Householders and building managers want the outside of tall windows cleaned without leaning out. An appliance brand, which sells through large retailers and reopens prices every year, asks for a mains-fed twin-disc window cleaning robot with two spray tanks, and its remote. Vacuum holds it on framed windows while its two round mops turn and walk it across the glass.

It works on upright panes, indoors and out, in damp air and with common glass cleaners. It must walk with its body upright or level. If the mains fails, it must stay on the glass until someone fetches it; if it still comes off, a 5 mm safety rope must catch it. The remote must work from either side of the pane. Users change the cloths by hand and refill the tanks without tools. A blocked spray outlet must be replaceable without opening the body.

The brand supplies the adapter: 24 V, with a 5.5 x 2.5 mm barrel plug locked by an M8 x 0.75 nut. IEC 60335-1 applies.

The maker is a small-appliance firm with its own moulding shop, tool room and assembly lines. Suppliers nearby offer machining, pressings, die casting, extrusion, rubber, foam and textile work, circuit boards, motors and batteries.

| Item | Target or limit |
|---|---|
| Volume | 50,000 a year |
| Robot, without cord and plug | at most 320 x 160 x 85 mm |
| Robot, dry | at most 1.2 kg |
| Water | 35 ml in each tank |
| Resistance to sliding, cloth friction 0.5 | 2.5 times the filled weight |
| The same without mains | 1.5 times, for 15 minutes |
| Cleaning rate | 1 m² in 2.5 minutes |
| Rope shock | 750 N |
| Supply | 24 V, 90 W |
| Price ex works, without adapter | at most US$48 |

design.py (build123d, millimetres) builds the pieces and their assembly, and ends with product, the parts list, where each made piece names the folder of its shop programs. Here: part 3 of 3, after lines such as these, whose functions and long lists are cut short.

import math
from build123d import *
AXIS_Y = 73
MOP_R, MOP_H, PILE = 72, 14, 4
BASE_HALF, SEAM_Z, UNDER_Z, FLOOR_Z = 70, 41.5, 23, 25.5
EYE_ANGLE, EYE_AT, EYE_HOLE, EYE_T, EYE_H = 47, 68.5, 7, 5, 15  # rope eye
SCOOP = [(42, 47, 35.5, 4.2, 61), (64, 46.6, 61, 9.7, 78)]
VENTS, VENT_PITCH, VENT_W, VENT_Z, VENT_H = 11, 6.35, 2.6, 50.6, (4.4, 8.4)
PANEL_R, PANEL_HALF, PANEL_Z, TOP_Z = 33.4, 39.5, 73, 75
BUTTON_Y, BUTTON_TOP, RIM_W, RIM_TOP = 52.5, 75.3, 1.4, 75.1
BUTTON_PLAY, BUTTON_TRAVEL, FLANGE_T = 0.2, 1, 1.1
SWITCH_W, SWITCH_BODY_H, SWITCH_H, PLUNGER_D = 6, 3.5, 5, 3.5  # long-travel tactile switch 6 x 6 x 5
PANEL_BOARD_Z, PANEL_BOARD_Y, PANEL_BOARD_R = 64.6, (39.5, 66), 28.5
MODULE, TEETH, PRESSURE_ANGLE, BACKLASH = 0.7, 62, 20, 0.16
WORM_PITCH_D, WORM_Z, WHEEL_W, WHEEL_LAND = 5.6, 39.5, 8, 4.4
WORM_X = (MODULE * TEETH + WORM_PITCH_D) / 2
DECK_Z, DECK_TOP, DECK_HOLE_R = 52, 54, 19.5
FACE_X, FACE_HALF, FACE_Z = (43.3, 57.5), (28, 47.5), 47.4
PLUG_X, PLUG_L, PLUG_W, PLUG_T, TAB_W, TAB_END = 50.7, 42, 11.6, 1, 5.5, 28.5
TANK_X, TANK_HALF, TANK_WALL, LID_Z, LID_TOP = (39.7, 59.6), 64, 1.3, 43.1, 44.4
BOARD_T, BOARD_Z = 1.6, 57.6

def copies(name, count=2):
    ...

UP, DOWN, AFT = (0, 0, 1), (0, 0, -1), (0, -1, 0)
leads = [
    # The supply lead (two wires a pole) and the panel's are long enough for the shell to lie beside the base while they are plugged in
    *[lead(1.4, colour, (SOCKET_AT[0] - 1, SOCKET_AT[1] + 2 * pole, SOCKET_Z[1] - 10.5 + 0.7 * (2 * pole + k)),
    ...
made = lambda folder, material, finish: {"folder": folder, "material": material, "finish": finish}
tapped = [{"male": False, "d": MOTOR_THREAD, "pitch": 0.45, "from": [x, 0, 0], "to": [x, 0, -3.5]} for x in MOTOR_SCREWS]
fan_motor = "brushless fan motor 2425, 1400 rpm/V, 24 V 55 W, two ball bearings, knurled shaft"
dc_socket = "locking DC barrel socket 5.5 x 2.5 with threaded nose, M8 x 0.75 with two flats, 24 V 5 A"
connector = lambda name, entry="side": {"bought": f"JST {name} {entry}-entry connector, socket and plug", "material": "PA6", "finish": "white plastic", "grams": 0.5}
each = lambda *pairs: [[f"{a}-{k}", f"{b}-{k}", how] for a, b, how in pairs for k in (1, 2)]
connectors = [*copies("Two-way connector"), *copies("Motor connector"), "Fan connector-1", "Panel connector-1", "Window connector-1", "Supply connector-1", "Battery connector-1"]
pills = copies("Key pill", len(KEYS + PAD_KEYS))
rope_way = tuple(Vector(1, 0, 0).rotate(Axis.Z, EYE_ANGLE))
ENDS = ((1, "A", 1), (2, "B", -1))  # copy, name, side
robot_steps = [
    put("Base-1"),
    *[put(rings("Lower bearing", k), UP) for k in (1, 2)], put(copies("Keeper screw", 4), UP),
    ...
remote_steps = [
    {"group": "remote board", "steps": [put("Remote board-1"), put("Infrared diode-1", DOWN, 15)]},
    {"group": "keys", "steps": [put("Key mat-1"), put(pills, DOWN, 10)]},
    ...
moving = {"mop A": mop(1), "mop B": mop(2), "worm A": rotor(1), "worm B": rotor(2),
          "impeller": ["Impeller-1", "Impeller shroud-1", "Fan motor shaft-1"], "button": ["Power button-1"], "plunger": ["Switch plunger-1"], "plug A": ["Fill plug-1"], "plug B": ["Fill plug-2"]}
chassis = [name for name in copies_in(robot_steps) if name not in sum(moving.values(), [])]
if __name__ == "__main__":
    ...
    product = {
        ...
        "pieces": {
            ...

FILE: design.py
            "Fan motor": {"bought": fan_motor, "material": "steel", "finish": "zinc steel", "grams": 46, "threads": tapped},
            "Fan motor shaft": {"bought": fan_motor, "material": "steel", "finish": "steel", "grams": 0.7},
            "Fan screw, thread lock": {"bought": "ISO7045 M2.5x5"},
            "Impeller": made("impeller", "PBT-GF30", "#b4b6b8 plastic"),
            "Impeller shroud": made("impeller_shroud", "PBT-GF30", "#b4b6b8 plastic"),
            "Fan hood": made("fan_hood", "PC-ABS V0", "#1e1e1e plastic"),
            "Hood screw": {"bought": "TAPPING 2.9x13"},
            "Tank": {**made("tank", "ABS", "#303032 plastic"), "set": True},  # its energy director melts flat under the lid
            "Tank lid": made("tank_lid", "ABS", "#303032 plastic"),
            "Fill plug": made("fill_plug", "silicone", "#6e6e70 rubber"),
            "Wick": made("wick", "felt", "white felt"),
            "Atomiser seat": made("atomiser_seat", "silicone", "#e0e0e0 rubber"),
            "Atomiser": {"bought": "piezo mesh atomiser disc 16 mm, 110 kHz, 1.5 W", "material": "stainless steel 316", "finish": "stainless steel", "grams": 0.6},
            "Atomiser guard": made("atomiser_guard", "ABS", "#303032 plastic"),
            "Guard screw": {"bought": "TAPPING 2.2x6.5"},
            "Main board": made("main_board", "FR4", "green plastic"),
            "Two-way connector": connector("PH 2-way"),
            "Motor connector": connector("EH 2-way"),
            "Fan connector": connector("EH 3-way"),
            "Panel connector": connector("PH 6-way", "top"),
            "Window connector": connector("ZH 5-way", "top"),
            "Supply connector": connector("XH 4-way"),
            "Battery connector": connector("XH 3-way"),
            "Pressure sensor": {"bought": "differential pressure sensor XGZP6897D, 5 kPa, I2C, SOP-8 with upright ports", "material": "PPS-GF40", "finish": "black plastic", "grams": 0.6},
            "Light window": made("light_window", "PC", "clear"),
            "Window board": made("window_board", "FR4", "green plastic"),
            "Battery tape": {"bought": "double-sided foam tape, 0.5 thick", "material": "foam", "finish": "white foam", "grams": 0.1},
            "Battery": {"bought": "lithium polymer battery pack 14.8 V 0.65 Ah, 10 C, with protection board, balancer and thermistor", "finish": "blue plastic", "grams": 60},
            "DC socket": {"bought": dc_socket, "material": "brass, nickel-plated", "finish": "nickel", "grams": 4, "threads": [{"male": True, "d": 8, "pitch": 0.75, "from": [0, 0, 0], "to": [0, 0, -8]}]},
            "Socket nut": {"bought": "panel nut M8 x 0.75", "material": "brass, nickel-plated", "finish": "nickel", "grams": 0.6, "threads": [{"male": False, "d": 8, "pitch": 0.75, "from": [0, 0, 0], "to": [0, 0, 2]}]},
            "Board screw": {"bought": "TAPPING 2.2x6.5"},
            "Panel screw": {"bought": "TAPPING 2.2x6.5"},
            "Grille screw": {"bought": "TAPPING 2.2x6.5"},
            "Shell screw": {"bought": "TAPPING 2.9x9.5"},
            "Remote case": made("remote_case", "ABS", "#f6f6f6 plastic"),
            "Key mat": made("key_mat", "silicone", "#6e6e70 rubber"),
            "Key pill": {"bought": "conductive carbon pill for keypads, 4 x 0.4", "material": "silicone", "finish": "black rubber", "grams": 0.01},
            "Remote board": made("remote_board", "FR4", "green plastic"),
            "Infrared diode": {"bought": "infrared emitting diode 3 mm, 940 nm", "finish": "clear", "grams": 0.1},
            "Remote back": made("remote_back", "ABS", "#f6f6f6 plastic"),
            "Battery door": made("battery_door", "ABS", "#f6f6f6 plastic"),
            "Cell contact": {"bought": "clip-on leaf contact for AAA cells, 0.2 strip", "material": "spring steel", "finish": "nickel", "grams": 0.27, "flexible": True},
            "Cell": {"bought": "CELL AAA"},
            "Remote screw": {"bought": "TAPPING 2.2x6.5"},
        },
        "bodies": {**moving, "chassis": chassis},
        # The welds are ultrasonic: the tank's by an energy director, the blades' by shear joints, which are drawn with their interference.
        # A wheel's square carries its torque; its light press only takes up the play.
        # The upper and worm bearings are pushed on their journals, and a shoulder or clip locates them.
        "joins": [
            *each(("Mop cloth", "Mop hem", "sew"), ("Cloth ring", "Suction disc", "snap"), ("Worm wheel", "Disc shaft", "press"),
                  ("Lower bearing inner ring", "Disc shaft", "press"), ("Worm", "Drive motor shaft", "press"), ("Tank lid", "Tank", "weld"), ("Wick", "Tank", "press")),
            *[[f"{name}-{k}", host, how] for name, host, how in (("Lower bearing outer ring", "Base-1", "press"), ("Upper bearing outer ring", "Air cover-1", "press"), ("Disc seal", "Base-1", "glue")) for k in (1, 2)],
            *[[name, "Main board-1", "solder"] for name in (*connectors, "Pressure sensor-1")],
            *[["Key mat-1", name, "overmould"] for name in pills],
            *[[name, "Remote case-1", "clamp"] for name in copies("Cell contact", 4)],
            ["Cover gasket-1", "Air cover-1", "glue"], ["Seat gasket-1", "Fan motor seat-1", "glue"], ["Battery tape-1", "Base-1", "glue"], ["Battery-1", "Battery tape-1", "glue"], ["Panel-1", "Shell-1", "glue"],
            ["Window board-1", "Light window-1", "glue"], ["Button rim-1", "Panel-1", "glue"], ["Power switch-1", "Panel board-1", "solder"], ["Infrared diode-1", "Remote board-1", "solder"],
            ["Impeller shroud-1", "Impeller-1", "weld"], ["Impeller-1", "Fan motor shaft-1", "press"],
        ],
        "joints": [
            {"name": "mop A", "type": "hinge", "on": "mop A", "moves": "chassis", "at": [0, AXIS_Y, WORM_Z], "axis": DOWN},
            {"name": "mop B", "type": "hinge", "on": "chassis", "moves": "mop B", "at": [0, -AXIS_Y, WORM_Z], "axis": UP},
            *[{"name": f"worm {n}", "type": "hinge", "on": "chassis", "moves": f"worm {n}", "at": [s * WORM_X, s * AXIS_Y, WORM_Z], "axis": [0, s, 0]} for k, n, s in ENDS],
            {"name": "fan", "type": "hinge", "on": "chassis", "moves": "impeller", "at": [0, 0, DECK_TOP], "axis": UP},
            {"name": "button", "type": "slide", "on": "chassis", "moves": "button", "at": [0, BUTTON_Y, PANEL_Z], "axis": DOWN, "range": [0, BUTTON_TRAVEL], "holds_by": ["Switch plunger-1", "Power switch-1"]},
            {"name": "plunger", "type": "slide", "on": "chassis", "moves": "plunger", "at": [0, BUTTON_Y, PANEL_BOARD_Z + BOARD_T + SWITCH_BODY_H], "axis": DOWN, "range": [0, BUTTON_TRAVEL],
             "holds_by": ["Switch plunger-1", "Power switch-1"]},
            *[{"name": f"plug {n}", "type": "slide", "on": "chassis", "moves": f"plug {n}", "at": [s * PLUG_X, 0, FACE_Z], "axis": UP, "range": [0, 6], "comes_out": True,
               "holds_by": [f"Fill plug-{k}", f"Tank lid-{k}"]} for k, n, s in ENDS],
        ],
        "stops": [{"joint": "button", "at": 0, "between": ["Power button-1", "Button rim-1"]}, {"joint": "plunger", "at": BUTTON_TRAVEL, "between": ["Switch plunger-1", "Power switch-1"]},
                  *[{"joint": f"plug {n}", "at": 0, "between": [f"Fill plug-{k}", f"Tank lid-{k}"]} for k, n, s in ENDS]],
        "followers": [{"joint": "plunger", "between": ["Switch plunger-1", "Power button-1"], "toward": -1}],
        "couples": [{"follows": f"worm {n}", "drive": f"mop {n}", "ratio": -TEETH, "between": [f"Worm-{k}", f"Worm wheel-{k}"]} for k, n, s in ENDS],
        # 62 : 1 at a lead of 7.1 degrees has an efficiency of 0.59, so 1 N m at 70 rpm asks 27 mN m at 4,340 rpm, a third of the motor's stall, and 2 N m asks 55.
        # The motor then takes 0.95 A and loses 7.6 W, which the fan's exhaust carries off its can; its PTC protector is the last resort.
        # The fan takes 15 mN m at its top speed of 22,000 rpm; its ratings are those of its driver's 2 A and 3 A. On the pack alone it runs at 16,500 to 17,000 rpm.
        "drives": [
            *[{"joint": f"mop {n}", "by": [f"Drive motor-{k}", f"Drive motor shaft-{k}"], "rated": 1, "peak": 2, "speed": 420} for k, n, s in ENDS],
            {"joint": "fan", "by": ["Fan motor-1", "Fan motor shaft-1"], "rated": 0.016, "peak": 0.018, "speed": 132000},
        ],
        # Rails: 24 V 3.75 A from the adapter, by the DC socket, four wires and J1, through fuse F1, diodes and shunt R30 to the drive rail VD.
        #   VD feeds the drives, the atomisers, 12 V from U10, the charger, and through D9 the holding rail VM: the fan, and 3.3 V 0.3 A from converter U2.
        #   The pack (14.8 V, 6.5 A; J2, fuse F2, switch Q3, diode D2) feeds only VM, 1.8 A and, by U1's limit, 2 A at most. U3 charges it at 0.28 A to 16.8 V, and is off unless U1 enables it.
        #   Rated load, 3.5 A: fan 2, the wiping drive 0.9, the gripping one, which only creeps, 0.4, atomisers and logic 0.2. From 3.3 A U3 backs off, and at 3.6 A U11 and U12 lower the bridges' limit, so the fan is never starved.
        # Drive motors A and B, 0.95 A and 1.8 A peak: bridges U4 and U5, which report their current, by J3 and J4 (3 A).
        # Fan motor, 2 A and 3 A peak: three-phase driver U6, by J5 (3 A). Atomisers: gate driver U9 and resonant stages Q1 and Q2, by J6 and J7.
        # Power switch (held for 2 s to let go of the pane), status lights and infrared receiver: controller U1, by the six wires of J8; lights and receiver on the pane's side by the five of J9.
        # Vacuum: sensor U8, by the silicone tube. Tilt: U7, and alarm: BZ1, both on the board. The remote's stop key puts U4 and U5 to sleep and leaves the fan on.
        # Remote: 3 V from two AAA cells in series.
        "cables": leads,
        "order": robot_steps + remote_steps,
        "stands": False, "mounted": ["Mop cloth-1"],  # nothing is bolted down: the vacuum holds both mops on an upright pane
        "beside": ["Remote case-1"],
        "tools": [{"on": f"Tank-{k}", "at": [s * PLUG_X, 0, (FLOOR_Z + LID_Z) / 2], "payload_kg": 0.035} for k, n, s in ENDS],  # the water
        "show": [
            {"move": {"button": BUTTON_TRAVEL}, "seconds": 0.3}, {"move": {"button": 0, "fan": 1440}, "light": True, "seconds": 0.9},
            {"move": {"mop A": -35, "mop B": 420, "fan": 3600}, "seconds": 1.2},
            {"move": {"mop A": 15, "mop B": -60, "fan": 5760}, "seconds": 1.4},
            {"move": {"mop A": -35, "mop B": 420, "fan": 7920}, "seconds": 1.4},
            {"move": {"mop A": 0, "mop B": 60, "fan": 10080}, "seconds": 1.1},
        ],
        "spec": {
            "size": [290, None, 75],
            "grams": 1130,
            "volts": 24, "watts": 90,
            "loads": [{"on": "Base-1", "newtons": 750, "way": rope_way, "at": tuple(Vector(0, BASE_HALF, SEAM_Z - EYE_H / 2) + (EYE_AT + EYE_HOLE / 2) * Vector(rope_way))}],  # 1 m of rope catches a fall of 1 m
            "flows": [{"of": "air", "in": [-12, AXIS_Y - 33, PILE + 6], "out": [-SCOOP[0][0], 0, VENT_Z + VENT_H[1] / 2], "bore": 2}],
        },
    }
